Subject: automatic chip programmer

We make programming equipment and sell it through dealers to contract electronics factories. Their operators still load memory and controller chips into sockets by hand. We want a floor-standing machine that takes blank chips, programs sixteen at once, puts the good ones into sealed tape and sets the bad ones aside.

It should handle 1,000 chips an hour, from 2 to 20 mm square and up to 10 g, each set down within 0.1 mm. The first job is wide SOP-8 flash. Blanks come in 16 mm tape to EIA-481 or in JEDEC trays of 322.6 x 135.9 x 7.62 mm. Finished tape may be 8 to 32 mm wide, on 360 mm reels with a 13 mm bore. Operators change reels from the front.

Customers have 220 V single phase, of which we may draw 1.5 kW, and air at 0.6 MPa through an 8 mm hose. Their screens have VESA 100 mounts. With anything that sticks out taken off, the machine must pass a 900 mm doorway. In use it gets 1.4 m of width and 1.8 m of depth, and 2.2 m of height even when opened. It may weigh 300 kg. People will lean on it: allow 200 N sideways at the top of the enclosure. Opening it, or pressing a stop, must take power off everything that moves and vent the air.

We expect to sell 100 a year. Parts and assembly should stay below 20,000 euros. Dealers do the repairs with hand tools, so drives and bearings should be common catalogue types.

We assemble here and have saws, lathes, mills and a welding bay. Firms nearby do castings, mouldings, sheet metal, extrusions, springs, plating, painting and circuit boards.

**Design reasoning**

**1. What 1,000 chips an hour asks**

That is 3.6 s a chip. Each chip is picked twice and set down twice, and passes a camera once. Sixteen sockets at 3.6 s give a 58 s round. A group of four is open for about 14 s of it, which leaves some 43 s for writing.

The other load cases are a 10 g chip, a 200 N push on the hood, and the gantry running into its stops.

**2. Two nozzles on a gantry**

An arm could reach the stations, but it costs more than two straight axes and its sweep would decide where everything stands. A gantry covers a rectangle, so the stations can stand in rows.

One press opens four sockets together. With a single nozzle they would stay open while a finished chip travels to the tape and a blank comes back. Two nozzles, 40 mm apart, swap the chips in one opening.

The travels are 568 mm across and 429 mm in depth. Both nozzles reach every socket, tray pocket and camera point. Chips lie about 99 to 104 mm above the deck and the raised tips stand at 135 mm, so a 40 mm stroke reaches every chip.

From the feeder by way of the farthest socket and back, the longer axis of each move adds up to about 1.2 m:
- travel at 1 m/s: 1.2 s
- five starts and stops at 10 m/s²: 0.5 s
- eight vertical strokes of up to 36 mm at 0.3 m/s, with their starts: 1.2 s

About 0.7 s is left for vacuum and vision. The farthest tray pocket takes 0.3 s of that.

**3. A heavy deck on a bolted frame**

The deck is 15 mm steel, about 77 kg before its holes. Rails and screw bearings stand in 1 mm seats milled in one setting. A 25 mm plate would add 51 kg and bring the machine to 313 kg, over the limit.

A welded frame needs a jig and straightening. At 100 a year and this cost aim, sawn 45 mm T-slot bars with bought gussets win. The machine weighs 2,570 N and its nearest feet, at the rear, stand 0.275 m from the middle, so it resists tipping with about 700 N m. The push makes 267 N m.

**4. Screw in depth, belt across**

| Axis | Needs | Has |
|---|---|---|
| Depth (Y) | 15 kg x 10 m/s² = 150 N | 360 N: 1.27 N m on a 20 mm lead, 90 per cent |
| Width (X) | 4 kg x 10 m/s² = 40 N | 150 N: 0.64 N m, 5:1, 120 mm a turn |
| Each nozzle, vertical | 0.3 kg x 10 m/s² = 3 N, plus its lift spring | 40 N |
| Each nozzle, turning | 0.7 mN m for a 20 mm, 10 g chip at 1,000 rad/s² | 40 mN m |

The moving masses are estimates.

Y carries the whole beam, so it gets a 16 mm ball screw with a preloaded bearing pair. A second screw would cost another servo. With one screw near the right rail and the head at the far left, acceleration twists the gantry with about 57 N m. That is 370 N on each guide block if both rails share it. Dowels keep the legs square.

X moves only the head, so a 15 mm toothed belt is enough and cheaper than a second screw. The 6061 beam is 40 x 55 mm over a 724 mm span. Under the head it sags about 0.01 mm.

Springs lift the nozzles when power fails, so no axis needs a holding brake.

**5. Holding and finding a chip**

A 4 mm cup at -80 kPa holds 1.0 N; a 10 g chip weighs 0.1 N. In turns the cup's steel rim passes on only about 0.6 mN m, at a friction of 0.3, of the 0.7 needed: heavy chips need slower turns or a wider soft cup. Chips under 5 mm need a finer tip, so two fine nozzles are parked beside the upward camera. They are fitted by hand: a lowered holder ends 113 mm above the deck, and their shanks end at 95 mm. The upward camera measures each chip on its nozzle, because neither tape nor tray locates it within 0.1 mm. A downward camera finds sockets and pockets.

Each station has a programmer board below and an exchangeable adapter with four open-top sockets above. Its air cylinder gives 140 N, or 35 N a socket.

**6. Taping from the front**

Reels behind the machine would send the operator round it. All reels therefore hang on one 8 mm aluminium bracket in front. Empty tape goes in under the deck, round two 60 mm rollers, since 16 mm tape must not bend tighter than 30 mm radius, and comes forward along the track. The blank tape and the sealed tape still turn on 20 mm guides, which must become as large.

A 90-tooth sprocket moves 360 mm of tape a turn. Its round belt turns a bare 100 mm reel hub by 384 mm, so the tape always stays taut and a clutch slips. Clutch and second belt take 0.48 N m at the sprocket; tape and film take perhaps 0.6. The motor gives 1.5.

The outer track rail slides for 8 to 32 mm tape. Two heated steel shoes seal the film. Each has its own spring, so both seams are pressed alike, and PTFE keeps the heat from the crosshead.

**7. Enclosure, stop circuit and leads**

A lid over the full depth would rise to about 2,140 mm and leave no roof for the screen. The lid stops short of a fixed rear strip and reaches 1,946 mm open.

The lid switch, a like switch at the cabinet door and the mushroom stop work a two-channel relay. Without its own switch the door would open on live drives and air under pressure. The relay drops the servo, stepper and heater supply, the valves and the feeder, and vents the air.

Head leads and air tubes pass through two drag chains. Station leads rise through holes in the deck.

**8. Making**

No piece that we make needs a mould or die of its own, which serves the cost aim.
- Frame bars: 6063, sawn square and anodised; slots replace drilled holes.
- Deck: plasma cut, seats milled, drilled in a jig, nickel plated.
- Panels: 1.5 mm steel (door 3 mm), laser cut and powder coated; only the button panel is bent.
- Gantry and head: 6061, mostly milled from blocks, with bearing and pilot seats opening to a face.
- Nozzles, shafts, round-belt pulleys and collars: turned from bar.
- Tape covers and sprocket: stainless sheet, laser cut and polished.
- Windows: laser-cut acrylic; the fixed panes float on steel sleeves.
- Bought: motors, guides, ball screw, belts, bearings, cameras, sockets, feeder, valves, PC and drives.

**9. Assembly and service**

1. Bolt the cabinet; add floor pan and feet.
2. Fit the electrical plate and PC while the top is open.
3. Fit the deck, tape rollers, Y rails, legs, screw and servo.
4. Fit stations, tray stand and upward camera, then taper, reel hubs and feeder.
5. Add the beam, X drive, head and chains.
6. Build the hood's frame, Y stops and lid.
7. Add screen, windows, panels, door and keyboard shelf; load the reels.

Motors, guides and belts come off with hand tools.

**10. Check against the brief**

- 1,000 chips an hour: 2.9 s of motion from tape and 3.2 s from the tray, in 3.6 s, if a chip is written in 43 s, which the buyer has yet to confirm; to be tested.
- Sixteen at once: met, four stations of four.
- Bad chips aside: met, a 54 x 100 mm bin lies within reach of both nozzles.
- Chips of 2 to 20 mm: 10 g is held except in fast turns; only the SOP-8 adapter exists, so other sizes are to be tested. Below 5 mm the nozzles are changed by hand. The fine tip, 2.4 mm across, must be slimmed to enter a 2 mm chip's pocket.
- 0.1 mm placement: to be tested, once the errors of cameras, drives and socket nests are added up.
- 16 mm tape and JEDEC tray in: met, once the blank tape's guide is enlarged. Other input tapes need another feeder.
- 8 to 32 mm tape out: the track covers it; sealing at both ends of the range is to be tested.
- Reels changed from the front: met. 360 mm reels fit, on 12.7 mm spindles 411 mm apart on the bracket's right and about 362 mm on its left.
- Doorway: met, 807 mm over the feet with the shelf off.
- Space: met, 1,193 x 1,611 mm, and 1,946 mm high with the lid open.
- Mass: met, 262 kg.
- 200 N push: met for tipping; the hood's sway is to be tested.
- 1.5 kW: motors, supplies, PC and screen add up to 1,295 W before losses, or about 1,480 W with drives and supplies at 85 per cent. The drives need a power cap; to be tested.
- 0.6 MPa through an 8 mm hose, VESA 100: met, with 8 mm tube to the valves and screen holes 100 mm apart.
- Stop and venting: met except for the cabinet fan; the lid, the cabinet door and the mushroom stop each do both. The fan runs on and must be switched too, and the coasting of X and Y has to be checked to ISO 13855.
- Catalogue parts: met, except that the guide rails are cut to length and the ball screw's ends machined to order.
- 20,000 euros: not costed; parts and assembly have yet to be priced. Sawn frame, single Y screw and X belt serve it.

Weak spots:
- The front is open for 245 mm between deck and lid, so that tape can pass. A hand can reach the gantry there. Guarding is missed there. Before release a fixed screen must close the gap round the feeder and the taper, with its openings sized and placed to ISO 13857. How tape and film pass it has to be worked out, since the head comes within about 75 mm of the frame's front face. The model doesn't have this screen.
- The door opens only 19 degrees until the reel bracket is off. Nothing used daily lies behind it.
- The Y chain carries thirteen leads and two air tubes in fifteen lanes, with none spare.
- A Y limit sensor trips 10 mm before the stop. Stopping in that takes 750 N for the gantry alone, of 1,080 N peak, and rotor and screw add to it. A delay of 3 ms alone makes it 1,070 N, so the sensors must trip earlier or the speed must fall near the ends. Urethane pads stand behind it; the stop is to be tested.

design.py (build123d, millimetres) builds the pieces and their assembly, and ends with product, the parts list, where each made piece names the folder of its shop programs. Its other words: bodies: what moves as one, the first standing still; joins: how the copies of a body hold; joints: a tree, each at 0 in the pose drawn; stops: copies that meet at the end of a range; loops: pins that close a linkage; couples: gears, screws, belts and cables; followers: pushed along until they touch; springs: their two ends; cables: drawn only; order: each copy with the way it comes from, and how far; show: about six seconds of the product at work; yearly: how many are made in a year; spec: the ratings, loads, sizes and flows of such a product; drives: what moves each axis; tools: tool points with their payload. Part 1 of 7:

FILE: design.py
"""SuperBot-6 automated chip programmer: a two-nozzle gantry over sixteen sockets, with tray, tape feeder and taper."""

import math
from contextlib import contextmanager
from typing import NamedTuple

from build123d import *


UP, DOWN, LEFT, RIGHT, FRONT, BACK = (0, 0, 1), (0, 0, -1), (-1, 0, 0), (1, 0, 0), (0, -1, 0), (0, 1, 0)
ORIGIN, SIDES, CUT = (0, 0, 0), (-1, 1), Mode.SUBTRACT
PITCH = {2.5: 0.45, 3: 0.5, 4: 0.7, 5: 0.8, 6: 1, 8: 1.25, 12: 1.75}  # ISO metric coarse
CLEARANCE = {2.5: 2.9, 3: 3.4, 4: 4.5, 5: 5.5, 6: 6.6, 8: 9}
PANEL_HOLE = {3: 3.9, 4: 5.2}  # wide enough for the frame's scatter and for acrylic to swell
SLEEVE, SLEEVE_HEAD, SLEEVE_HOLE, PANE_FLOAT = (6, 4.3), (10, 0.7), 7.2, 0.3  # a steel sleeve takes the clamp of each M4 window screw: outside and bore, its head, the pane's hole, the pane's play under the head
LOCK_WASHERS = {3: (6, 0.4, 3.2), 4: (8, 0.5, 4.3), 5: (9, 0.6, 5.3), 6: (10, 0.7, 6.4), 8: (13, 0.8, 8.4)}  # outside, thickness, bore: DIN 6798 A, and DIN 9250 from M5
CLINCH = {3: (4.2, 6.3, 1.5), 4: (5.4, 7.9, 2), 5: (6.4, 8.7, 2)}  # self-clinching nuts: hole, body, height
COUNTERBORE = {3: 6.5, 4: 8.2, 5: 10.2, 6: 11}
CAP_HEAD = {2.5: 4.5, 3: 5.5, 4: 7, 5: 8.5, 6: 10, 8: 13}  # ISO 4762
BUTTON_HEAD = {3: 5.7, 4: 7.6, 5: 9.5, 6: 10.5, 8: 14}  # ISO 7380
PLAY = 0.05  # between the fixed and the moving part of a bought unit
SEAT_FIT, SLIP, LEAD_IN = 0.01, 0.03, 0.5  # a bearing seat over its size, a hub's bore over its size, the chamfer of a seat
TIGHT, RUNNING = 0.03, 0.1  # a pressed pin's hole under its size; a plain bearing's bore over its size


class Screws(NamedTuple):
    """A set of like screws: where their heads bear, and the way the heads face."""
    kind: str
    d: float
    length: float
    points: list
    way: tuple

    def at(self, *places):
        """The same set, as it lies when its piece stands at these places."""
        way = tuple(round(v, 6) for v in Plane(places[0] * Plane(ORIGIN, z_dir=self.way).location).z_dir)
        return self._replace(points=[tuple((place * Pos(p)).position) for place in places for p in self.points], way=way)


class Profile(NamedTuple):
    """A T-slot extrusion, with the gusset and screws that join it."""
    size: float
    mouth: float
    lip: float
    room: float
    room_depth: float
    floor: float
    depth: float
    core: float
    gusset: str
    leg: float
    width: float
    wall: float
    web: float
    hole: float
    panel_hole: float
    panel_screw: float
    screw: tuple


class Guide(NamedTuple):
    """A profile rail and its block."""
    width: float
    height: float
    pitch: float
    screw: float
    seat: float
    block: tuple
    gap: float
    holes: tuple


def cap(d, length, points, way=UP):
    return Screws("Cap", d, length, list(points), way)


def button(d, length, points, way=UP):
    return Screws("Button", d, length, list(points), way)


def grub(d, length, points, way=UP):
    return Screws("Set", d, length, list(points), way)


def corners(a, b):
    return [(i * a / 2, j * b / 2) for i in SIDES for j in SIDES]


def ring_of(radius, count, start=90):
    return [(radius * math.cos(math.radians(start + 360 * k / count)), radius * math.sin(math.radians(start + 360 * k / count))) for k in range(count)]


def row(count, pitch):
    return [(k - (count - 1) / 2) * pitch for k in range(count)]


def facing(at, way, x=None):
    """The place of a piece whose z points that way, and whose x lies along x."""
    return Plane(at, x_dir=x, z_dir=way).location


def back(way):
    return tuple(-v for v in way)


# ---------------------------------------------------------------- cabinet and hood
WIDTH, DEPTH, HEIGHT, FEET = 790, 830, 1270, 65
BIG = Profile(45, 10, 4, 20, 8.5, 11, 13.5, 10.2, "Gusset", 42, 39, 5, 4, 25, 15, 4, (8, 16))
SMALL = Profile(20, 6, 1.8, 10, 3.6, 5, 6.1, 4.2, "Small gusset", 45, 14, 3, 3, 22.5, 12, 3, (4, 8))
BAR, SKIN, VOID, VOID_AT = BIG.size, 2, 7, 16.5  # a closed slot keeps a skin; a void in each corner
OUT_X, OUT_Y, TOP = WIDTH / 2, DEPTH / 2, FEET + HEIGHT
MID_X, MID_Y, IN_X, IN_Y = OUT_X - BAR / 2, OUT_Y - BAR / 2, OUT_X - BAR, OUT_Y - BAR
DECK_Z, DECK_T = 860, 15
BAY_LOW, BAY_HIGH, HOOD_HIGH = FEET + BAR, DECK_Z - DECK_T - BAR, TOP - BAR
SIDE_RAIL_Z, FRONT_RAIL_Z, MULLION_X, CROSS_RAIL_Y = (BAY_LOW + BAY_HIGH) / 2, 537.5, -82.5, 237.5
LEFT_BAY, RIGHT_BAY = (-IN_X, MULLION_X - BAR / 2), (MULLION_X + BAR / 2, IN_X)
LOW_BAY, HIGH_BAY = (BAY_LOW, FRONT_RAIL_Z - BAR / 2), (FRONT_RAIL_Z + BAR / 2, BAY_HIGH)
SHEET, PANE, WINDOW_T, ROOF_T, PANEL_GAP, END_CAP = 1.5, 3, 5, 5, 0.5, 3
WEB = BAR / 2 - BIG.width / 2  # from the frame's face to the gussets that carry the panels
SIDE_OPENING = (2 * IN_Y, SIDE_RAIL_Z - BAR / 2 - BAY_LOW)
REAR_OPENING = (2 * IN_X, BAY_HIGH - BAY_LOW)
LOGO_OPENING = (LEFT_BAY[1] - LEFT_BAY[0], LOW_BAY[1] - LOW_BAY[0])
BUTTON_OPENING = (LOGO_OPENING[0], HIGH_BAY[1] - HIGH_BAY[0])
TAPE_OPENING = (RIGHT_BAY[1] - RIGHT_BAY[0], BUTTON_OPENING[1])
SIDE_WINDOW, REAR_WINDOW = (2 * IN_Y, HOOD_HIGH - DECK_Z), (2 * IN_X, HOOD_HIGH - DECK_Z)
ROOF_OPENING = (2 * IN_X, IN_Y - CROSS_RAIL_Y - BAR / 2)
WINDOW_STRIP, WINDOW_STOP, WINDOW_STOP_SPAN = (600, 10, 16), (BIG.width, 20, 12), 220  # they back a window's long edges, so that a push can't bend it into the gantry
WINDOW_SIDES = [Rot(0, 0, turn) * Pos(0, reach) for turn, reach in ((90, OUT_X), (-90, OUT_X), (0, OUT_Y))]  # y points out of the hood
WINDOW_STRIP_PLACES = [side * Pos(0, -WEB - WINDOW_STRIP[1] / 2) for side in WINDOW_SIDES]
WINDOW_STRIP_SCREWS = button(4, 25, [(x, 0, WINDOW_STRIP[2]) for x in row(4, 170)])
RECESS, RECESS_TOP, RECESS_BOTTOM = 12, 68, -74  # the button panel's sunk face
BUTTON_Y, RED_X, GREEN_X, STOP_X, BUTTON_D, STOP_D = -12, -80, -24, 30, 16, 22  # 16 mm buttons, 22 mm stop
TAPE_SLOT_AT, TAPE_SLOT, SOCKET_AT, SOCKET_HOLE = (-65, 20), (130, 30), (-119, -78), 20
SOCKET_SCREWS = button(3, 6, [(x, y, 2) for x, y in corners(23, 23)])
FAN_AT, FAN, INLET_AT, ISOLATOR_AT, AIR_INLET_AT = (-180, -230), 120, (250, -270), (170, -270), (90, -270)
REGULATOR, REGULATOR_AT = (50, 150, 55), (0, -130)  # outside, where a hand reaches its shut-off valve and its bowl
FAN_SCREWS = button(4, 10, [(FAN_AT[0] + x, FAN_AT[1] + y, SHEET) for x, y in corners(105, 105)])
INLET_SCREWS = button(3, 6, [(INLET_AT[0] + x, INLET_AT[1], SHEET + 3) for x in row(2, 40)])
INLET_HOLE, AIR_INLET_D, VENT, VENT_PITCH, VENT_Y = (28, 20), 16, (60, 5), (80, 12), 250  # IEC 60320 C14
DECK_SCREWS = button(8, 25, [(x, y, 0) for x, y in (*corners(510, 2 * MID_Y), *corners(2 * MID_X, 638))])
FOOT_D, FOOT_STEM, FOOT_PLATE, FOOT_OFFSET, THIN_NUT = 62, 12, (100, 30, 15), 32, (18, 6)
FOOT_PLACES = [Pos(-340, -MID_Y, FEET), Pos(280, -MID_Y, FEET), *(Pos(s * MID_X, 275, FEET) * Rot(0, 0, 90) for s in SIDES)]
FOOT_SCREWS = button(8, 25, [(x, 0, -FOOT_PLATE[2]) for x in (22, 50)], DOWN)
PAN_T, PAN_TAB = 3, (-250, 200)
PAN_SCREWS = button(8, 12, [(x, s * MID_Y, -PAN_T) for x in (PAN_TAB[0] + 25, PAN_TAB[1] - 25) for s in SIDES], DOWN)
DOOR_T, DOOR_GAP, HINGE_R, LEAF_T = 3, 2, 5, 4
DOOR_HINGE, DOOR_HINGE_Z, DOOR_AXIS = (78, 36, 34), (199, 421), (RIGHT_BAY[0], -OUT_Y - HINGE_R)  # length, fixed leaf, moving leaf
DOOR_POST_SCREWS = button(6, 12, [(-BAR / 2, HINGE_R - LEAF_T, z) for z in row(2, 40)], FRONT)
DOOR_LEAF_SCREWS = button(5, 10, [(23, HINGE_R - LEAF_T, z) for z in row(2, 44)], FRONT)
DOOR_PULL, CATCH_X = button(4, 10, [(380, DOOR_T, 470)], BACK), 290
CATCH_SCREW = button(4, 20, [(CATCH_X, -MID_Y, LOW_BAY[1] - 12)], DOWN)
LID_X, LID_REAR, LID_LOW, LID_OPEN = IN_X - 2, CROSS_RAIL_Y - BAR / 2 - 2, 1105, 75
LID_HINGE, LID_HINGE_X, LID_AXIS = (50, 33, 20), 273, (LID_REAR + 1, TOP + HINGE_R)
LID_RAIL_SCREWS = button(4, 12, [(LID_AXIS[0] - CROSS_RAIL_Y, HINGE_R - LEAF_T, z) for z in row(2, 34)], FRONT)
LID_LEAF_SCREWS = button(4, 8, [(1 + SMALL.size / 2, HINGE_R - LEAF_T, z) for z in row(2, 34)], FRONT)
ROOF_PANE = (2 * (LID_X - SMALL.size), LID_REAR + OUT_Y - 2 * SMALL.size)
FRONT_PANE = (ROOF_PANE[0], TOP - LID_LOW - 2 * SMALL.size)
LID_HANDLE, LID_HANDLE_X, SHELF_HANDLE = (118, 18, 34), 11, (176, 28, 50)  # length, width, reach
LID_HANDLE_SCREWS = button(4, 10, [(x, 0, 5) for x in row(2, 100)])
LID_STOP, LID_STOP_SCREW = (36, 20, 12), button(4, 20, [(0, 0, 12)])
LID_MAGNET_SCREW = LID_STOP_SCREW._replace(length=16)
DOOR_SWITCH_Z, MAGNET_STUD, MAGNET_NUT = 330, (4, 20), (7, 3.2)  # the door's magnet sits on a stud, so that nothing can be undone from outside
DOOR_SWITCH_AT = facing((IN_X, -MID_Y, DOOR_SWITCH_Z), LEFT, BACK)
DOOR_MAGNET_AT = facing((388, 0, DOOR_SWITCH_Z + LID_STOP[1] + 2), BACK, LEFT)  # on the door's front face; the magnet passes 2 over the switch
LID_SIDE, LID_UNDER = LID_X - SMALL.size / 2, TOP - SMALL.size
BUFFER, SMALL_BUFFER = (16, 20, 5), (8, 7, 3)  # diameter, height, screw
STRUT_FRAME_PIN, STRUT_LID_PIN = Vector(0, 150, HOOD_HIGH - 6), Vector(0, -100, LID_UNDER - 18)  # a gas spring under each side of the lid
STRUT_SHUT = (STRUT_LID_PIN - STRUT_FRAME_PIN).length
STRUT_STROKE = (Vector(0, *LID_AXIS) + (STRUT_LID_PIN - Vector(0, *LID_AXIS)).rotate(Axis.X, -LID_OPEN) - STRUT_FRAME_PIN).length - STRUT_SHUT
STRUT_TUBE, STRUT_ROD, STRUT_EYE, STRUT_NECK, STRUT_GLAND, STRUT_BOLT = (18, 15), 8, (16, 9), 22, (40, 66), (8, 10, 6, 6)
STRUT_PISTON = 10  # with the gland it guides the rod over 36 at full stroke
STRUT_FOOT, STRUT_LUG = (42, 50, 12), (SMALL.size, 50, 6)
STRUT_FOOT_SCREWS = button(6, 20, [(MID_X - LID_SIDE, y, -STRUT_FOOT[2] / 2) for y in row(2, 30)], DOWN)
STRUT_LUG_SCREWS = button(4, 10, [(0, y, LID_UNDER - STRUT_LID_PIN.Z - STRUT_LUG[2]) for y in row(2, 36)], DOWN)
STRUT_THREAD = cap(*STRUT_BOLT[2:], [(STRUT_BOLT[1] / 2, 0, 0)], LEFT)

# ---------------------------------------------------------------- monitor, signal tower, keyboard shelf
MONITOR, BEZEL, MONITOR_X, MONITOR_Z, VESA = (410, 331, 55), 18, -108, 275, 100  # VESA 100; heights from the roof
MONITOR_PLATE, MONITOR_GUSSET_X = (136, 6), 27
MONITOR_KEY, MONITOR_KEYS_Z = (9, 11), (-140, -112, -98, -84, -70)  # the power key and four menu keys, in the right bezel
MONITOR_SCREWS = button(4, 14, [(x, MONITOR_PLATE[1], MONITOR_Z + z) for x, z in corners(VESA, VESA)], BACK)
MONITOR_FOOT_SCREWS = button(8, 16, [(x, MONITOR_PLATE[1], -BAR / 2) for x in row(2, 90)], BACK)
MONITOR_GUSSET_SCREWS = button(4, 8, [(s * MONITOR_GUSSET_X, -SMALL.wall, SMALL.hole) for s in SIDES], FRONT)
TOWER_X, TOWER_BACK, TOWER_D, TOWER_CORE, TOWER_LENS, TOWER_TIERS, TOWER_TOP = 208, 14, 58, 44, 58, (143, 213, 283), 360
TOWER_SCREWS = button(4, 14, [(x, -TOWER_BACK, 6) for x in row(2, 60)])
SHELF_AT, SHELF, SHELF_T, SHELF_LIPS = Pos(607, -460, 1094), (364, 280), 3, (36, 16)
ARM_T, ARM_BEND, ARM_Y, ARM_REACH, ARM_DROP = 8, 12, (48, 138), 150, 118
PACKER_T = 3  # it stands the arm clear of the side window
ARM_POST_X = OUT_X + PACKER_T - SHELF_AT.position.X
SHELF_SCREWS = button(5, 10, [(x, y, SHELF_T) for x in (-150, 120) for y in (95, 122)])
ARM_SCREWS = button(8, 20, [(ARM_POST_X + ARM_T, -MID_Y - SHELF_AT.position.Y, z) for z in (-45, -100)], RIGHT)
SHELF_HANDLE_AT = facing((-6, -SHELF[1] / 2, -19), FRONT, RIGHT)
HANDLE_FOOT = 14
SHELF_HANDLE_SCREWS = cap(5, 20, [(x, 0, HANDLE_FOOT) for x in row(2, 150)])
KEYBOARD, KEYBOARD_AT, KEY, KEYS = (354, 160, 12), Pos(2, 4, SHELF_T), 19, (13, 6)

# ---------------------------------------------------------------- Y axis, from the middle of the deck's top
DECK_AT = Pos(0, 0, DECK_Z)
GUIDE_15 = Guide(15, 12.5, 60, 4, 7.2, (58, 34, 24), 4.5, (26, 26))
GUIDE_9 = Guide(9, 6.5, 20, 3, 3, (40, 20, 10), 2, (16, 15))
BEAM_Y, BEAM, Y_RANGE = 160, (766, 40, 55), (-388, 41)
Y_RAIL_X, Y_BLOCK_SPAN, SEAL_T = 362, 76, 2
SEAT, SEAT_ROOM = 1, 4  # rails and screw bearings stand in seats milled in the deck, the driven side against a shoulder
LEG_Y = BEAM_Y + BEAM[1] / 2
Y_RAIL_ENDS = [LEG_Y + s * (Y_BLOCK_SPAN + GUIDE_15.block[0]) / 2 + end for s, end in zip(SIDES, Y_RANGE)]
Y_RAIL_LENGTH, Y_RAIL_HOLES = Y_RAIL_ENDS[1] - Y_RAIL_ENDS[0], 9
Y_RAIL_PLACES = [Pos(s * Y_RAIL_X, sum(Y_RAIL_ENDS) / 2, -SEAT) * Rot(0, 0, 90) for s in SIDES]
Y_RAIL_SCREWS = cap(4, 16, [(x, 0, GUIDE_15.seat) for x in row(Y_RAIL_HOLES, GUIDE_15.pitch)])
LEG, LEG_TOP, LEG_POCKET, LEG_FOOT = (52, BEAM[1], 117), 42, (20, 70, 12), (52, 120, 10)
STOP_PAD, STOP_PAD_BACK, STOP_BLOCK, STOP_SEAT = (36, 16, 12), 2, (14, 36), 2  # a leg's foot runs onto a urethane pad, above the guide's seal: the pad, its steel back, its block's thickness and height, the ledge under it
Y_STOP_PLACES = [Pos(x * Y_RAIL_X, LEG_Y + end + s * (LEG_FOOT[1] / 2 + STOP_PAD[1])) * Rot(0, 0, 90 * (1 - s)) for x in SIDES for s, end in zip(SIDES, Y_RANGE)]  # at the pad's back; y points away from the leg
STOP_PAD_SCREW = cap(4, 12, [(0, -STOP_PAD_BACK, STOP_BLOCK[1] - STOP_PAD[2] / 2)], FRONT)
STOP_BLOCK_SCREWS = cap(6, 45, [(x, STOP_BLOCK[0] / 2, STOP_BLOCK[1]) for x in row(2, 22)])
DOWEL, DOWEL_DEPTH, LEG_DOWELS = (5, 20), 12, row(2, 26)  # two at each end of a leg keep the gantry square
Y_SENSOR, FLAT_SENSOR, OVERRUN, Y_HOME = (10, 24, 22), (12, 40, 7), 10, 234  # a limit sensor trips an overrun before the buffer: an axis stops in 9 from full speed
Y_LIMITS = [LEG_Y + end + s * (LEG_FOOT[1] / 2 - OVERRUN) for s, end in zip(SIDES, Y_RANGE)]
Y_SENSOR_SCREWS = button(3, 10, [(24 - Y_RAIL_X, y - Y_SENSOR[1] / 2, 4) for y in (Y_LIMITS[0], Y_HOME, Y_LIMITS[1])])
LEG_Z = GUIDE_15.block[2] + LEG_FOOT[2] - SEAT
LEG_PLACES = [Pos(s * Y_RAIL_X, LEG_Y, DECK_Z + LEG_Z) for s in SIDES]
LEG_BLOCK_SCREWS = cap(4, 16, [(x, b + y, 0) for b in row(2, Y_BLOCK_SPAN) for y, x in corners(*GUIDE_15.holes)])
LEG_FOOT_SCREWS = cap(6, 16, [(x, 0, -3.5) for x in row(2, 28)], DOWN)
LEG_BEAM_SCREWS = cap(5, 60, [(x, y, LEG[2] + BEAM[2] - 5.5) for x, y in corners(24, 26)])
SCREW_X, SCREW_Z, SCREW_D, SCREW_LEAD = 296, 42, 16, 20
SCREW_AT = DECK_AT * Pos(SCREW_X, 0, SCREW_Z)
SCREW_ENDS, SCREW_THREAD = (-259, 291), (-215, 275)
BEARINGS = {6000: (10, 15.1, 26, 8), 6001: (12, 17.1, 28, 8), 6900: (10, 13.8, 22, 6), 7001: (12, 17.1, 28, 8)}  # bore, inner ring, outside, width
SERVO, SERVO_PILOT, SERVO_HOLES, SERVO_SHAFT, SERVO_FLANGE = 60, 50, 49.5, (14, 30), 6  # 60 mm servo face
Y_SERVO_LENGTH, X_SERVO_LENGTH, Y_COUPLING = 110, 125, (30, 34, 14, 10)
Y_BRACKET, Y_WINDOW, Y_WINDOW_FLOOR, CAP_T, CAP_NIP = (-290, SCREW_THREAD[0]), (-279, -235), -29, 4, 0.1  # the thrust pair stands proud, so that its cap preloads it
THRUST_SLEEVE = (17, 5)  # it brings the lock nut out into the window, where a spanner reaches it
LOCK_NUT_Y = Y_BRACKET[1] - 2 * BEARINGS[7001][3] - THRUST_SLEEVE[1] - THIN_NUT[1]
SERVO_SCREWS = cap(4, 16, [(x, y, -SERVO_FLANGE) for x, y in corners(SERVO_HOLES, SERVO_HOLES)], DOWN)
Y_SERVO_AT = facing((0, Y_BRACKET[0], 0), BACK, RIGHT)
Y_BRACKET_SCREWS = cap(6, 25, [(x, y, Y_WINDOW_FLOOR) for x in row(2, 44) for y in (-269, -248)])
Y_CAP_SCREWS = button(4, 12, [(x, Y_BRACKET[1] + CAP_T, z) for x, z in corners(32, 32)], BACK)
Y_BRACKET_W, TAIL_Y = SERVO + 2, 285
TAIL, TAIL_SLIDE = (Y_BRACKET_W, 16, 20), 18  # the block slides so far along its seat, over the screw's tail bearing
TAIL_SCREWS = cap(6, 70, [(x, TAIL_Y, TAIL[2] - 2) for x in row(2, 40)])
Y_GUARD_SCREWS = button(3, 6, [(-Y_BRACKET_W / 2 - SHEET, y, z) for y in (Y_BRACKET[1] - 10, TAIL_Y) for z in (-30, 0)], LEFT)
NUT, NUT_FLANGE, NUT_HOLES, NUT_BRACKET_T = (32, 35), (53, 10), 42, 17  # 1620 ball nut; at each stop it has 5 of room for the pads to give
NUT_X, NUT_Z, NUT_Y = SCREW_X - Y_RAIL_X, SCREW_Z - LEG_Z, LEG[1] / 2 + NUT_BRACKET_T
NUT_AT = facing((NUT_X, NUT_Y, NUT_Z), BACK, RIGHT)
NUT_SCREWS = cap(4, 20, [(x, y, NUT_FLANGE[1]) for x, y in ring_of(NUT_HOLES / 2, 4, 45)])
NUT_BRACKET_SCREWS = cap(6, 30, [(0, NUT_Y, z) for z in (30, 70)], BACK)

# ---------------------------------------------------------------- X axis, from the middle of the beam's upper front edge
BEAM_AT = Pos(0, BEAM_Y, DECK_Z + LEG_Z + LEG[2] + BEAM[2])
BEAM_SHOULDER, BEAM_BELLY = 3, 2  # what stays of the bar beside the milled seats of its rail and its legs
BEAM_SLOT, BEAM_SLOT_X, BEAM_SLOT_PITCH, BEAM_SLOTS, BEAM_SLOT_Z = (54, 17), -242, 90, 6, -32
HEAD_X, X_RANGE, X_BLOCK_SPAN, X_RAIL_HOLES = 255, (-558, 10), 64, 11
X_RAIL_ENDS = [HEAD_X + s * (X_BLOCK_SPAN + GUIDE_15.block[0]) / 2 + end for s, end in zip(SIDES, X_RANGE)]
X_RAIL_LENGTH, X_RAIL_AT = X_RAIL_ENDS[1] - X_RAIL_ENDS[0], Pos(sum(X_RAIL_ENDS) / 2, BEAM[1] / 2)
X_RAIL_SCREWS = cap(4, 16, [(x, 0, GUIDE_15.seat) for x in row(X_RAIL_HOLES, GUIDE_15.pitch)])
X_BUFFER_SCREWS = cap(5, 30, [(end + s * BUFFER[0] / 2, BEAM[1] / 2, BUFFER[1]) for s, end in zip(SIDES, X_RAIL_ENDS)])
CARRIAGE, CARRIAGE_T, CARRIAGE_TAB, CLAMP_T = (122, 41), 10, (-10, 22, 72), 7  # the tab carries the belt and trips the sensors
X_HOME, X_LIMITS = 252, [HEAD_X + end + edge - s * OVERRUN for s, end, edge in zip(SIDES, X_RANGE, CARRIAGE_TAB)]
X_SENSOR_SCREWS = button(3, 14, [(x, BEAM[1] + FLAT_SENSOR[2], -12) for x in (X_LIMITS[0], X_HOME, X_LIMITS[1])], BACK)
CARRIAGE_TOP = GUIDE_15.block[2] + CARRIAGE_T
X_PULLEY, X_TEETH, X_PITCH, X_BELT, X_BELT_Y = (37, 44), 24, 5, (15, 2), 55.5  # HTD 5M: outside and flange; belt width and back
X_PULLEY_X, X_PULLEY_Z, X_BELT_LENGTH = 318, CARRIAGE_TOP - X_PULLEY[0] / 2, 1425
X_IDLER_X = X_PULLEY_X - (X_BELT_LENGTH - X_TEETH * X_PITCH) / 2
X_TOOTH, X_GRIPPED, X_KEY = (3, 2.1), 6, (5, 2, 16)  # width and height of a belt's tooth, teeth in the clamp, DIN 6885 key
X_MOUNT_Y, X_MOUNT_FOOT = (66, 74), (-53, -18)
X_SERVO_AT = facing((X_PULLEY_X, X_MOUNT_Y[1], X_PULLEY_Z), FRONT, RIGHT)
X_MOUNT_SCREWS = cap(6, 45, [(X_PULLEY_X + x, X_MOUNT_Y[1], -35) for x in row(2, 30)], BACK)
IDLER_PLATE, X_IDLER_BOLT, Z_IDLER_BOLT = (26, 6), (8, 20, 6, 6), (4, 18, 3, 6)  # shoulder and its length, thread and its length
IDLER_PLATE_SCREWS = button(6, 16, [(x, BEAM[1] + IDLER_PLATE[1], -35) for x in (-Y_RAIL_X, -330)], BACK)
X_TAKE_UP, Z_TAKE_UP = 5, 3  # the length of the slots that tension the belts
TRAY_SPACER, CHAIN_TRAY_X, CHAIN_TRAY_Z, CHAIN_TRAY_W, CHAIN_TRAY_T = (12, 36), (-345, 90), (-48, 35), 46, 2
CHAIN_TRAY_Y = BEAM[1] + TRAY_SPACER[1]
CHAIN_TRAY_SCREWS = cap(5, 50, [(BEAM_SLOT_X + BEAM_SLOT_PITCH * (2 * k - 0.5), CHAIN_TRAY_Y + CHAIN_TRAY_T, BEAM_SLOT_Z) for k in range(3)], BACK)
CHAIN, CHAIN_LINK, CHAIN_WALL, CHAIN_CORE = (34, 22), 24, 2.5, 13.5  # width and height of a drag chain, its pitch, its wall, the height of its middle
X_CHAIN_Y, X_CHAIN_FIXED, X_CHAIN_BEND = CHAIN_TRAY_Y + 25, -30, -45  # fixed at the middle of the travel
Y_CHAIN_X, Y_CHAIN_FIXED, Y_CHAIN_BEND = 238, 45, 260

# ---------------------------------------------------------------- head, from the beam's upper front edge
HEAD_AT = BEAM_AT * Pos(HEAD_X, 0)
HEAD_W, HEAD_Y, HEAD_Z = 132, (-12, -4), (-50, 170)
CARRIAGE_SCREWS = cap(4, 12, [(b + x, BEAM[1] / 2 + y, CARRIAGE_TOP - 4.5) for b in row(2, X_BLOCK_SPAN) for x, y in corners(*GUIDE_15.holes)])
X_CLAMP_SCREWS = cap(4, 16, [(sum(CARRIAGE_TAB[:2]) / 2, X_BELT_Y + y, CARRIAGE_TOP + CLAMP_T) for y in row(2, 24)])
HEAD_SCREWS = cap(4, 12, [(x, HEAD_Y[0] + 4.5, CARRIAGE_TOP - CARRIAGE_T / 2) for x in row(3, 56)], FRONT)
NOZZLE_X, NOZZLE_Y, Z_STROKE, Z_BLOCK_Z, Z_RAIL_HOLES = 20, -50, 40, 50, 4
Z_RAIL_LENGTH, Z_RAIL_Z = GUIDE_9.block[0] + Z_STROKE, Z_BLOCK_Z - Z_STROKE / 2
Z_RAIL_PLACES = [facing((s * NOZZLE_X, HEAD_Y[0], Z_RAIL_Z), FRONT, UP) for s in SIDES]
Z_RAIL_SCREWS = cap(3, 8, [(x, 0, GUIDE_9.seat) for x in row(Z_RAIL_HOLES, GUIDE_9.pitch)])
Z_BUFFER_SCREWS = button(3, 14, [(s * NOZZLE_X, HEAD_Y[0] - SMALL_BUFFER[1], Z_RAIL_Z + z) for s in SIDES for z in row(2, Z_RAIL_LENGTH + SMALL_BUFFER[0])], FRONT)
Z_SENSOR_SCREWS = button(3, 14, [(s * NOZZLE_X, HEAD_Y[0] - FLAT_SENSOR[2], 116) for s in SIDES], FRONT)
SLIDER_W, SLIDER_Y, SLIDER_Z, SLIDER_FOOT = 34, (-36, HEAD_Y[0] - GUIDE_9.block[2]), (-21, 92), (-66, 6)
SLIDER_SCREWS = cap(3, 12, [(x, SLIDER_Y[1] - 9, Z_BLOCK_Z + z) for z, x in corners(*GUIDE_9.holes)], FRONT)
Z_PULLEY, Z_TEETH, Z_PITCH, Z_BELT, Z_BELT_Y = (12.2, 14), 20, 2, (6, 1.4), -25  # GT2
Z_PULLEY_X, Z_MOTOR_Z, Z_IDLER_Z = NOZZLE_X + SLIDER_W / 2 + Z_BELT[1] + Z_PULLEY[0] / 2, 145, -30
Z_CLAMP, Z_CLAMP_Z, Z_SQUEEZE = (4.4, 20), 28, 0.25
Z_CLAMP_SCREWS = [button(3, 10, [(s * (SLIDER_W / 2 + Z_CLAMP[0]), -32.3, Z_CLAMP_Z + z) for z in row(2, 10)], (s, 0, 0)) for s in SIDES]
NEMA_11, NEMA_17, NEMA_23 = (28, 32, 22, 23), (42, 58, 22, 31), (57, 96, 38.1, 47.14)  # face, length, pilot, hole square
Z_MOTOR_PLACES = [facing((s * Z_PULLEY_X, HEAD_Y[1], Z_MOTOR_Z), FRONT, RIGHT) for s in SIDES]
WASHER, WIDE_WASHER, WAVE_SPRING = (7, 0.5, 3.2), (15, 1.2, 5.3), (24, 1.2, 13)  # outside, thickness as fitted, bore
Z_MOTOR_GRIP = HEAD_Y[1] - HEAD_Y[0] + WASHER[1]
Z_MOTOR_SCREWS = cap(3, 12, [(x, y, Z_MOTOR_GRIP) for x, y in corners(NEMA_17[3], NEMA_17[3])])
R_MOTOR_AT = facing((0, NOZZLE_Y, SLIDER_Z[0] + SLIDER_FOOT[1]), DOWN, RIGHT)
R_MOTOR_SCREWS = cap(2.5, 10, [(x, y, SLIDER_FOOT[1]) for x, y in corners(NEMA_11[3], NEMA_11[3])])
R_SHAFT, HOLDER, HOLDER_Z, NOZZLE_TIP, AIR_BORE = (5, 20), (11, 25), -27, -70, 2
NOZZLE_SHANK, NOZZLE_DISC, NOZZLE_STOP = (5, 7), (12, 2), HOLDER_Z - HOLDER[1] - NOZZLE_TIP
NOZZLE_CUP, FINE_POINT, FINE_BORE = (4, 3), (2.4, 6), (1.5, 10)  # the cup holds 1 N at -80 kPa; the fine nozzle is for chips under 5 mm
SPRING_Y, SPRING_Z, SPRING_D, SPRING_WIRE = -41, (Z_BLOCK_Z, 162), 6.5, 0.7
SPRING_PIN = cap(3, 6, [(0, SLIDER_Y[0], SPRING_Z[0])], FRONT)
SPRING_POSTS = cap(3, 6, [(s * NOZZLE_X, HEAD_Y[0], SPRING_Z[1]) for s in SIDES], FRONT)
PILLAR, CAMERA_PLATE_T, CAMERA, LENS = (10, 57), 6, (29, 30), (16, 35)
CAMERA_PLATE_Y = HEAD_Y[0] - PILLAR[1] - CAMERA_PLATE_T
PILLAR_SCREWS = cap(4, 70, [(0, CAMERA_PLATE_Y, z) for z in (105, 140)], FRONT)
DOWN_CAMERA_X, LENS_LIGHT = -50.5, 26  # beside the nozzles, so that it reaches every socket and pocket that they do
DOWN_CAMERA_AT = facing((DOWN_CAMERA_X, CAMERA_PLATE_Y + CAMERA_PLATE_T + CAMERA[0] / 2, 40), DOWN, RIGHT)
CAMERA_TAPS = button(3, 5, [(x, CAMERA[0] / 2, CAMERA[1] / 2) for x in row(2, 20)], BACK)
DOWN_CAMERA_SCREWS = button(3, 10, [(x, y + CAMERA_PLATE_T, z) for x, y, z in CAMERA_TAPS.points], BACK).at(DOWN_CAMERA_AT)
EJECTOR, EJECTOR_PLACES = (16, 50, 30), [facing((s * 26, CAMERA_PLATE_Y, 125), FRONT, RIGHT) for s in SIDES]
EJECTOR_SCREWS = cap(3, 35, [(0, y, EJECTOR[2]) for y in row(2, 38)])
COVER_Y, COVER_Z = -111.5, (-45, 172)
COVER_SCREWS = [button(3, 8, [(s * (HEAD_W / 2 + SHEET), sum(HEAD_Y) / 2, z) for z in (-10, 100)], (s, 0, 0)) for s in SIDES]
FILTER_AT, FILTER, FILTER_SCREWS = facing((-38, COVER_Y, 147), FRONT, RIGHT), (10, 46), button(3, 6, [(x, 0, 3) for x in row(2, 32)])
CHAIN_ARM = (32, 6)
CHAIN_ARM_SCREWS = button(4, 12, [(x, sum(HEAD_Y) / 2, HEAD_Z[1] + CHAIN_ARM[1]) for x in row(2, 18)])

# ---------------------------------------------------------------- programming stations, each from the middle of its foot
STATION_X, STATION_Y, STATION_TUBE, STATION_FRAME, STATION_WINDOW = (-248, -140, 42, 150), 113, (100, 2, 74), (104, 12), 72
STATION_PLACES = [Pos(x, STATION_Y) for x in STATION_X]
STATION_TOP, BOARD_T, STATION_HOLE = STATION_TUBE[2] + STATION_FRAME[1], 1.6, 40
TIE_SCREWS = cap(5, 100, [(x, 0, STATION_TOP) for x in row(2, 89)])
ADAPTER, PROGRAMMER, BOARD_HOLES = (80, 96), (80, 94), corners(60, 85)
BOARD_CORNER, BOARD_HOLE, PLUG_Y = 2, 3.2, 12
LINK_BODY, LINK_PITCH, LINK_PIN, LINK_WAYS = (51, 5, 8.5), 2.54, (0.6, 5), 20  # a 2 x 20 header and its socket
ADAPTER_SCREWS = button(3, 6, [(x, y, STATION_TOP + BOARD_T) for x, y in BOARD_HOLES])
PROGRAMMER_SCREWS = button(3, 6, [(x, y, STATION_TUBE[2] - BOARD_T) for x, y in BOARD_HOLES], DOWN)
SOCKET, SOCKET_PLACES, SOCKET_BASE, SOCKET_LID, SOCKET_MOUTH, PRESS_STROKE = 34, corners(44, 44), 6.4, 4, 22, 5
PRESS_GAP = 1  # the raised plate stands clear of the lids
PRESS_TRAVEL = PRESS_GAP + PRESS_STROKE
PRESS_Z = STATION_TOP + BOARD_T + SOCKET_BASE + SOCKET_LID + PRESS_TRAVEL
PRESS_PLATE, PRESS_WINDOW, PRESS_BODY, PRESS_Y, PRESS_HEAD, PRESS_RODS = (100, 6), 27, (83, 36, 86), 73, (81, 30, 10), 54
PRESS_SCREWS = button(5, 14, [(x, PRESS_Y, PRESS_Z + PRESS_PLATE[1]) for x in row(2, 70)])
PRESS_FOOT_SCREWS = cap(5, 25, [(x, PRESS_Y - 10, -DECK_T) for x in row(2, 70)], DOWN)

# ---------------------------------------------------------------- tray stand, reject bin, upward camera, feeder
TRAY_AT, TRAY, TRAY_POCKETS, TRAY_PITCH = Pos(-115, -125), (135.9, 322.6, 7.62), (8, 12), (14.9, 25.5)  # JEDEC tray
TRAY_BASE_X, TRAY_BASE_Y, TRAY_BASE_T, TRAY_POST, TRAY_PLATE = (-60, 66), (-140, 40), 18, (12, 71), (152, 340, 8)
TRAY_POSTS = [(x, y) for x in (-50, 11) for y in (-127, 25)]
TRAY_PLATE_Z = TRAY_BASE_T + TRAY_POST[1]
TRAY_FOOT_SCREWS = cap(5, 45, [(x, y, -DECK_T) for x, y in TRAY_POSTS], DOWN)
TRAY_TOP_SCREWS = button(5, 14, [(x, y, TRAY_PLATE_Z + TRAY_PLATE[2] - 3) for x, y in TRAY_POSTS])
TRAY_PIN, TRAY_PIN_SHANK, TRAY_PLAY, TRAY_CHAMFER = (6, 3, 8), (4, 7), 0.6, 3  # diameter, plain height, tip; one pin keys the JEDEC tray's chamfered corner
TRAY_KEY = ((TRAY_PIN[0] + TRAY_PLAY) * math.sqrt(0.5) - TRAY_CHAMFER) / 2
TRAY_PINS = [*corners(TRAY[0] + TRAY_PIN[0] + TRAY_PLAY, 240), *((0, y) for y in row(2, TRAY[1] + TRAY_PIN[0] + TRAY_PLAY)), (TRAY[0] / 2 + TRAY_KEY, TRAY[1] / 2 + TRAY_KEY)]
POST_THREAD = cap(5, 12, [ORIGIN], DOWN)
BIN_AT, BIN, BIN_WALL, BIN_POST = Pos(-237, -125), (54, 100, 18), 4, (12, 90)
BIN_FOOT_SCREWS = cap(5, 25, [(0, y, -DECK_T) for y in row(2, 70)], DOWN)
BIN_FLOOR, BIN_PEG = 7, (6, 5)  # the bin lifts off the pegs of its posts to be emptied
EYE_AT, EYE_TUBE, EYE_PLATE, EYE_HOLE, RING_LIGHT = Pos(205, -60), (70, 2, 80), (74, 6), 40, (62, 42, 12)
EYE_SCREWS = cap(5, 100, [(s * 28, s * 28, EYE_TUBE[2] + EYE_PLATE[1]) for s in SIDES])
RING_SCREWS = button(3, 16, [(x, 0, EYE_TUBE[2] + EYE_PLATE[1] + RING_LIGHT[2]) for x in row(2, 52)])
SPARE_NOZZLES = [(x, -y) for x, y, z in EYE_SCREWS.points]  # the fine nozzles are parked in the light plate
EYE_SPACER = EYE_TUBE[0] / 2 - EYE_TUBE[1] - CAMERA[0] / 2
UP_CAMERA_AT = Pos(0, 0, 6)
UP_CAMERA_SCREWS = button(3, 25, [(x, EYE_TUBE[0] / 2, z) for x, y, z in CAMERA_TAPS.points], BACK).at(UP_CAMERA_AT)
FEEDER_AT, FEEDER_W, FEEDER_SPROCKET = Pos(-8, -85), 24, (-24, 60, 40)  # sprocket: y, z, radius
FEEDER_SIDE = [(18, 0), (18, 84), (4, 100), (-95, 100), (-285, 58), (-335, 28), (-335, 0)]
FEEDER_WHEELS = [(-FEEDER_W / 2, -321, 18, 15), (-FEEDER_W / 2, -292, 46, 8), (FEEDER_W / 2 + 2, -347, 128, 9)]  # x, y, z, radius
FEEDER_SCREWS = cap(6, 20, [(FEEDER_W / 2 + 8, y, 8) for y in (-10, -200)])
CHAIN_HOLE_AT, CHAIN_HOLE = (Y_CHAIN_X, 10), (34, 44)

# ---------------------------------------------------------------- taper and reels, from the reel bracket's left face at the deck's front edge
TAPER_AT = Pos(70, -OUT_Y)
BRACKET_T, BASE_T, TRACK_Y, TAPE_Z, TAPE_ROOM = 8, 10, (22, 395), 103.5, 0.7
TRACK_TOP, TRACK_NOSE = TAPE_Z + TAPE_ROOM, (-42, 88)  # the rails' noses carry the tape on to the sprocket
TAPE_X, TAPE_W, TAPE_WIDTHS, TAPE_HOLES, LEDGES = 15, 16, (8, 32), 1.75, (3, 0.6)  # EIA-481 tape; its widest pockets hang between the ledges
FIXED_RAIL_X, MOVING_RAIL_X = (BRACKET_T, TAPE_X + LEDGES[0]), (TAPE_X + TAPE_W - LEDGES[1], 42)
TAPE_RANGE = (FIXED_RAIL_X[1] - MOVING_RAIL_X[0], TAPE_WIDTHS[1] - TAPE_W)  # the rails close a little past the narrowest tape
TRACK_BAR_X, TRACK_BAR_Y, TRACK_BAR_TOP = (MOVING_RAIL_X[1] + TAPE_RANGE[1], 70), (118, 342), 62
TRACK_RODS_Y, TRACK_ROD, WIDTH_Y, WIDTH_Z, KNOB = (135, 325), (10, 90), 230, 45, (30, 22)
WIDTH_SCREW = cap(8, 80, [(TRACK_BAR_X[1] + 0.1, WIDTH_Y, WIDTH_Z)], RIGHT)
TRACK_ROD_X, WIDTH_LOCK = -8, (sum(TRACK_BAR_X) / 2, TRACK_RODS_Y[0], WIDTH_Z + TRACK_ROD[0] / 2)  # the rods move with the rail, and a thumb screw locks the front one
STRIP_T, STRIP_X, STRIP_Y, STRIP_LIP = 0.5, (BRACKET_T + TAPE_X) / 2, (122, 235, 360), 2.5  # the strips that hold tape and chips down: start, end of the wide part, end
STRIP_SCREWS = button(3, 6, [(STRIP_X, y, TRACK_TOP + STRIP_T) for y in (135, 250, 345)])
OUTER_STRIP_SCREWS = button(3, 6, [((TAPE_X + TAPE_W + MOVING_RAIL_X[1]) / 2, y, TRACK_TOP + STRIP_T) for y in (250, 345)])
KEEPER, KEEPER_SLOT, KEEPER_SCREWS = (12, -54, 20), (1.6, 22), button(3, 6, [(STRIP_X, y, TRACK_TOP + SHEET) for y in (-30, 5)])
HOLE_SENSOR_Y, POCKET_SENSOR_Y = 186, 204
TAPE_SENSOR_SCREWS = button(3, 14, [(STRIP_X, y, TRACK_TOP + STRIP_T + FLAT_SENSOR[2]) for y in (HOLE_SENSOR_Y, POCKET_SENSOR_Y)])
BASE_OUTLINE = [(-22, 40), (BRACKET_T, 40), (BRACKET_T, 22), (32, 22), (32, -80), (170, -80), (170, 30), (83, 30), (83, 400), (-22, 400)]
BASE_SCREWS = cap(6, 20, [*((-11, y, BASE_T) for y in (155, 270, 385)), *((77, y, BASE_T) for y in (60, 200, 385))])
INDEX_Y, INDEX_Z, INDEX_SHAFT, INDEX_MOUNT_X, INDEX_COUPLING = -40, 46, (10, -50, 42), (62, 72), (25, 32, 10, 8)
BASE_UNDER_SCREWS = cap(5, 16, [*((sum(FIXED_RAIL_X) / 2, y, 5.5) for y in (70, 180, 370)), *((sum(TRACK_BAR_X) / 2, y, 5.5) for y in (165, 295)),
                                *((sum(INDEX_MOUNT_X) / 2, INDEX_Y + y, 5.5) for y in row(2, 24))], DOWN)
INDEX_MOTOR_AT = facing((INDEX_MOUNT_X[1], INDEX_Y, INDEX_Z), LEFT, BACK)
INDEX_MOTOR_SHAFT, SHAFT_FLAT = (INDEX_COUPLING[3], 24), (0.5, 15)  # depth and length of its flat
COUPLING_GRUB = grub(4, 8, [(0, INDEX_COUPLING[3] / 2 - SHAFT_FLAT[0] + 8, 27)], BACK)
INDEX_MOTOR_SCREWS = cap(4, 14, [(x, y, -5) for x, y in corners(NEMA_23[3], NEMA_23[3])], DOWN)
BOX_X, BOX_Y, BOX_TOP = (87, 170), (-80, 30), 92
BOX_SCREWS = [button(4, 10, [(x, y + s * SHEET, BASE_T / 2 + 0.5) for x in (100, 157)], (0, s, 0)) for s, y in zip(SIDES, BOX_Y)]
SPROCKET_TEETH, TAPE_PITCH, SPROCKET_T, TOOTH = 90, 4, 0.8, (1.2, 1.5)  # a tooth passes the tape's 1.5 hole across its corners
SPROCKET_X = TAPE_X + TAPE_HOLES - SPROCKET_T / 2
SPROCKET_R, SPROCKET_HUB = SPROCKET_TEETH * TAPE_PITCH / (2 * math.pi), (40, 20, 13.5)  # flange, spigot, boss
SPROCKET_SCREWS = button(3, 6, [(x, y, SPROCKET_X + SPROCKET_T) for x, y in ring_of(15, 3)])
INDEX_FLAT, INDEX_FLAT_LENGTH = INDEX_SHAFT[0] / 2 - SHAFT_FLAT[0], 8  # sprocket and pulley each drive on a flat, this far from the axis
SPROCKET_GRUB = grub(4, 12, [(0, -INDEX_FLAT - 12, 12.6)], FRONT)
COLUMN_X, COLUMN_Y, COLUMN_Z, COLUMN_WINDOW, COLUMN_WINDOWS = (-34, 0), (-55, -10), (-39, 134), 22, ((-30, 22), (90, 128))
COLUMN_SCREWS = cap(5, 40, [(COLUMN_X[0], -19, z) for z in (28, 74)], LEFT)
SEAL_GAP, SEAL_RODS, SEAL_SPRING, CROSSHEAD_T = 6, [(sum(COLUMN_X) / 2 + x, -44) for x in row(2, 12)], (7.8, 0.7), 8
SEAL_ROD, SEAL_ROD_Z, SEAL_BUSHES = (6, 8), (70, 120), ((8, 10), (10, 6))  # a stepped rod, its foot and shoulder, and its bushes under and over the window
SHOE, SHOE_TIP, SHOE_Y, INSULATOR_T, HEATER_Z, HEATER_D = (10, 40, 22), (0.5, 2), 50, 8, 9, 6
SHOE_FLOAT, SHOE_SPRING, SHOE_PIN, SHOE_PINS = 2, (6, 0.8), (4, 10, 3, 5), row(2, 30)  # each shoe gives on a spring of its own, and presses its seam with 19 N
SHOE_X = (FIXED_RAIL_X[1] - SHOE[0] / 2, MOVING_RAIL_X[0] + SHOE[0] / 2)
SHOE_Z, INSULATOR_Z = TAPE_Z + SEAL_GAP, SHOE[2] + SHOE_FLOAT
CROSSHEAD_Z, SEAL_CYLINDER, SEAL_CYLINDER_AT, SEAL_CYLINDER_STROKE = SHOE_Z + INSULATOR_Z + INSULATOR_T, (29, 68), (-14.5, 11, 60), 10
SEAL_STROKE = CROSSHEAD_Z - COLUMN_Z[1]  # the crosshead lands on its column, after the blades have met the tape
CROSSHEAD_X, CROSSHEAD_Y, SHIELD_Z = (-30, -4, 58), (-52, SHOE_Y - 22, SHOE_Y + 22), 116
SEAL_CYLINDER_SCREWS = cap(4, 35, [(-SEAL_CYLINDER[0], SEAL_CYLINDER_AT[1] + y, z) for y, z in ((-10, 70), (10, 92))], LEFT)
SEAL_ROD_SEAT, SEAL_ROD_ENDS = 2, button(4, 12, [(x, y, CROSSHEAD_Z + CROSSHEAD_T) for x, y in SEAL_RODS])  # a screw draws each rod into a shallow seat under the crosshead
SEAL_ROD_SCREW = button(4, 16, [(*SEAL_CYLINDER_AT[:2], CROSSHEAD_Z + CROSSHEAD_T)])
SHOE_SCREWS, INSERT = button(3, 14, [(0, y, INSULATOR_Z + INSULATOR_T + CROSSHEAD_T) for y in row(2, 15)]), (5, INSULATOR_T, 3.9)  # outside, length, hole
SHIELD_SCREWS = [button(3, 8, [(*p, CROSSHEAD_Z + CROSSHEAD_T / 2)], way) for p, way in (((6, CROSSHEAD_Y[1] - SHEET), FRONT), ((CROSSHEAD_X[2] + SHEET, SHOE_Y), RIGHT))]
HEATER_GRUB = grub(3, 10, [(0, 0, HEATER_Z + HEATER_D / 2 + 10)])
SHOE_PLACES = [Pos(x, SHOE_Y, SHOE_Z) for x in SHOE_X]
FILM_X = FIXED_RAIL_X[1] - SHOE_TIP[0]  # the film's inner edge, whatever its width
ANVIL, ANVIL_ROOM, ANVIL_SLIDE = (70, 2), 0.4, 3.8  # the outer shoe seals on it; it slides in for 32 mm tape, whose film ends inside a second row of holes
ANVIL_SCREWS = button(3, 8, [(TAPE_X + TAPE_W + 3.5, SHOE_Y + y, TAPE_Z) for y in row(2, 56)])
FILM_BAR, FILM_BAR_AXIS, FILM_BAR_COLLAR = (10, 16, 48), (112, 112.5), 6  # it lays the film on the tape behind the shoes, between a flange and a collar
FILM_BAR_SCREW, FILM_BAR_GRUB = button(5, 16, [ORIGIN], DOWN), grub(3, 3, [(0, FILM_BAR[1] / 2, FILM_BAR_COLLAR / 2)], BACK)
BRACKET_SCREWS = cap(6, 16, [(0, y, z) for y in (40, 100) for z in (28, 72)], LEFT)
TAKE_UP, WASTE, SUPPLY, FILM, SPENT_GUIDE = (-397, 132), (-548, -69), (-232, -245), (-140, 318), (-65, -390)  # axes: y, z
BRACKET_OUTLINE = [(124, 12), (124, 124), (100, 124), (84, 100), (-62, 100), (-145, 58), (-325, 62), (-359, 100), (-359, 171), (-437, 171), (-441, 70), (-602, -58), (-556, -122), (-418, -34),
                   (-267, -30), (-267, -258), (-78, -402), (-52, -378), (-200, -232), (-200, -118), (-84, -90), (-88, -58), (-170, -68), (-190, -44), (-162, -17), (-56, -10), (-7, -10), (-7, 12)]

POST_T, POST_Y, POST_Z, ARM_ROOT, FILM_ARM = 8, (-161, -115), (-4, 336), (-138, 178), (20, 6)
POST_SCREWS = cap(6, 16, [(-POST_T, sum(POST_Y) / 2, z) for z in (8, 44)], LEFT)
TAPE_GUIDE, SPENT_ROLL, FILM_GUIDE = (20, 44), (30, 112), (-5, 218)
ARM_SLOPE = (FILM_GUIDE[1] - ARM_ROOT[1]) / (FILM_GUIDE[0] - ARM_ROOT[0])
FILM_ARM_SCREWS = button(5, 12, [(FILM_ARM[1], ARM_ROOT[0] + y, ARM_ROOT[1] + y * ARM_SLOPE) for y in (0, 14)], RIGHT)
GUIDE_BOLT = (8, 45, 6, 6)  # every tape guide and roller but the spent tape's turns on a shoulder screw
GUIDE_BORE = GUIDE_BOLT[0] + RUNNING
FILM_GUIDE_SCREW, SEALED_GUIDE_SCREW, FEED_GUIDE_SCREW = (cap(*GUIDE_BOLT[2:], [p], way) for p, way in (((FILM_ARM[1], *FILM_GUIDE), RIGHT), ((0, -150, 88), RIGHT), ((0, -99, -75), LEFT)))
SPENT_BAR = (14, 54)  # the feeder's spent tape leaves over it, clear of the deck's edge
SPENT_BAR_SCREW = cap(5, 60, [(COLUMN_X[0] - SPENT_BAR[1], -21, -13)], LEFT)
SPENT_GUIDE_SCREW = cap(8, 120, [(-SPENT_ROLL[1], *SPENT_GUIDE)], LEFT)
HOUSING, HOUSING_FLANGE = (50, 22), (72, 8)
HOUSING_PLACES = [facing((0, *axis), LEFT, BACK) for axis in (TAKE_UP, WASTE)]
HOUSING_SCREWS = button(5, 16, [(x, y, HOUSING_FLANGE[1]) for x, y in ring_of(30.5, 3)])
CORD, OPEN_BELT_X, CROSSED_BELT_X, REEL_PULLEY_X = 4, -44, -33, -51
INDEX_PULLEY_R, REEL_PULLEY_R, WASTE_PULLEY_R = 22, 18, 15  # the reel pulley never slips in its belt, so both reels outrun their tapes even on bare hubs
CLUTCH_X, FRICTION_WASHER, CLUTCH_SPRING, CLUTCH_WASHER = -45, (20, 1, 12.2), (18, 1.2, 12.3), (18, 1.6, 6.4)  # the take-up shaft slips in that pulley at 0.25 N m
CLUTCH_END = CLUTCH_X - FRICTION_WASHER[1] - CLUTCH_SPRING[1]
CLUTCH_SCREW = button(6, 12, [(0, 0, CLUTCH_END - CLUTCH_WASHER[1])], DOWN)
INDEX_PULLEY_GRUB = grub(4, 12, [(0, INDEX_FLAT + 12, -38.6)], BACK)
REEL_PULLEY_GRUB = grub(4, 10, [(0, 16, -27.2)], BACK)
REEL, REEL_WALL, REEL_HUB, REEL_BORE, SPINDLE_D = (358, 22), 2, 100, 13, 12.7  # EIA-481 reel with a 13 mm keyed bore
REEL_WINDOW, REEL_KEY = (56, 146, 52), (2, 10.5)  # inner and outer radius, degrees; width and reach of a key slot
DRIVE_KEY, SPINDLE_FLAT = (1.4, 9.9, 7), 0.7  # it enters the least EIA-481 slot, 1.5 wide to a diameter of 20.2; the thumb screw bears on a flat
TAKE_UP_X, WASTE_X, SUPPLY_X, CARRIER_X = 14, -76, -49, 26
COLLAR, REEL_DISC, SPINDLE_X, THUMB_SCREW = (36, 18), (118, 3), (-220, 84), (5, 16, 14, 8)
SPINDLE_BOSS_SCREWS = button(4, 16, [(x, y, 0) for x, y in ring_of(12.5, 3)], DOWN)
SUPPLY_SPINDLE = [(SPINDLE_D + over, z) for over, z in ((-0.4, SPINDLE_X[0]), (SEAT_FIT, SPINDLE_X[0] + 2), (SEAT_FIT, SPINDLE_X[1] - 2), (-0.4, SPINDLE_X[1]))]  # a lead-in at each end
WASTE_END_SCREW = button(5, 10, [(0, 0, WIDE_WASHER[1])])
FILM_REEL, FILM_HUB, FILM_FLANGE_T, FILM_ROLL, SPINDLE_BLOCK, SPINDLE_KNOB = 182, (76, 5, 24), 2, (128, 98, 13.3), (24, 34, 32), (22, 26)
FILM_CLAMP, FILM_SPINDLE_END = (80, 6, 8), 110  # it slides on the spindle, and the drag spring presses it on the core of any film from 5.3 to 25.5 wide
FILM_THREAD = (4 - POST_T - SPINDLE_BLOCK[0] - SPINDLE_KNOB[1], -POST_T - SPINDLE_BLOCK[0] + 6)
FILM_SCREWS = button(3, 6, [(x, y, FILM_X - FILM_FLANGE_T) for x, y in ring_of(26, 3)], DOWN)
FILM_CLAMP_SCREWS, FILM_HUB_RECESS = button(3, 8, [(x, y, -FILM_FLANGE_T) for x, y in ring_of(17, 3, 30)], DOWN), (42, 2)  # their heads enter the recess with the narrowest film

ROLLER, ROLLER_FLANGE, ROLLER_AXLE = 60, (68, 5), (20, -72)  # no tighter than the 30 mm bend of EIA-481; the axle, from its hanger's screws
HANGER, HANGER_T, HANGER_X = (52, -14, 34), 4, TAPER_AT.position.X + TAPE_X - ROLLER_FLANGE[1] - 1
HANGER_PLACES = [Pos(HANGER_X, -MID_Y, BAY_HIGH), Pos(HANGER_X, -38, DECK_Z - DECK_T)]
HANGER_SCREWS = button(6, 12, [(x, 0, -HANGER_T) for x in (-20, -42)], DOWN)
CHUTE_X, CHUTE_LIP, CHUTE_TOP = (HANGER_X + 3, HANGER_X + 41), sum(HIGH_BAY) / 2 + TAPE_SLOT_AT[1] - TAPE_SLOT[1] / 2, DECK_Z - DECK_T - SHEET
CHUTE = [(-OUT_Y, CHUTE_LIP), (-350, CHUTE_LIP), (-4, 733), (21, 758), (21, CHUTE_TOP), (46, CHUTE_TOP)]  # it leads a new tape's end under both rollers and up through the deck
CHUTE_SCREWS = button(4, 10, [(sum(CHUTE_X) / 2 + x, 35, CHUTE_TOP) for x in row(2, 20)], DOWN)

PLATE_Y, PLATE_W, PLATE_T, PLATE_FLANGE, PLATE_WINDOW, PLATE_WINDOWS_Z = 227, 600, 2, 27, (548, 50), (160, 790)
PLATE_AT = facing((0, PLATE_Y, 0), BACK, LEFT)
PLATE_FOOT_SCREWS = button(5, 8, [(x, PLATE_Y - 17, FEET + PLATE_T) for x in row(2, 500)])
PLATE_TOP_SCREWS = button(5, 10, [(x, PLATE_Y - 17, DECK_Z - DECK_T - PLATE_T) for x in (-55, 270)], DOWN)
EAR, EAR_T = 12, 2
UNITS = {  # width, height, depth; places on the plate
    "Servo drive": ((45, 150, 130), [(-250, 650), (-190, 650)]),
    "Stepper drive": ((28, 118, 75), [(x, 650) for x in (-120, -80, -40, 0, 40)]),
    "Motion controller": ((150, 120, 35), [(190, 650)]),
    "Supply 24 V": ((215, 115, 50), [(-170, 420)]),
    "Supply 12 V": ((40, 115, 98), [(-20, 420)]),
    "Temperature controller": ((45, 100, 90), [(45, 420)]),
    "Mains filter": ((50, 70, 40), [(255, 270)]),
}
STEEL_CASED = ("Supply 24 V", "Supply 12 V", "Mains filter")  # toothed washers lock their screws and bond their cases to the plate
AIR_UNITS = {"Valve manifold": ((130, 70, 55), [(-190, 420)]), "Dump valve": ((50, 90, 55), [(-90, 290)])}
AIR_AT = facing((0, PLATE_Y - PLATE_T, 0), FRONT, RIGHT)
IO_BOARD, IO_BOARD_AT, IO_HOLES, STANDOFF = (150, 100), (190, 420), corners(140, 90), (5.5, 8)
STANDOFF_THREADS = cap(3, 5, [(x, y, 0) for x, y in IO_HOLES]).at(PLATE_AT * Pos(*IO_BOARD_AT))
IO_PLUGS, IO_PLUG_PITCH, IO_PLUG_Y = 13, 9, 42
DUCT, DUCT_Z, DIN_RAIL, DIN_AT = (560, 30, 40), 532, (400, 35, 7.5), (0, 270)  # EN 60715 top-hat rail
DUCT_SCREWS = button(4, 6, [(x, DUCT_Z, EAR_T) for x in row(2, 500)])
DIN_SCREWS = button(4, 6, [(DIN_AT[0] + x, DIN_AT[1], 1) for x in row(2, 380)])
DIN_UNITS = {"Breaker": (36, 70, 150), "Contactor": (45, 85, 90), "Safety relay": (22.5, 110, 35), "Terminal row": (140, 45, -80)}  # width, depth, place
PC, PC_AT = (330, 300, 177), Pos(130, -90, FEET)
PC_SCREWS = button(5, 8, [(x, y, EAR_T) for x, y in corners(PC[0] + EAR, 240)])
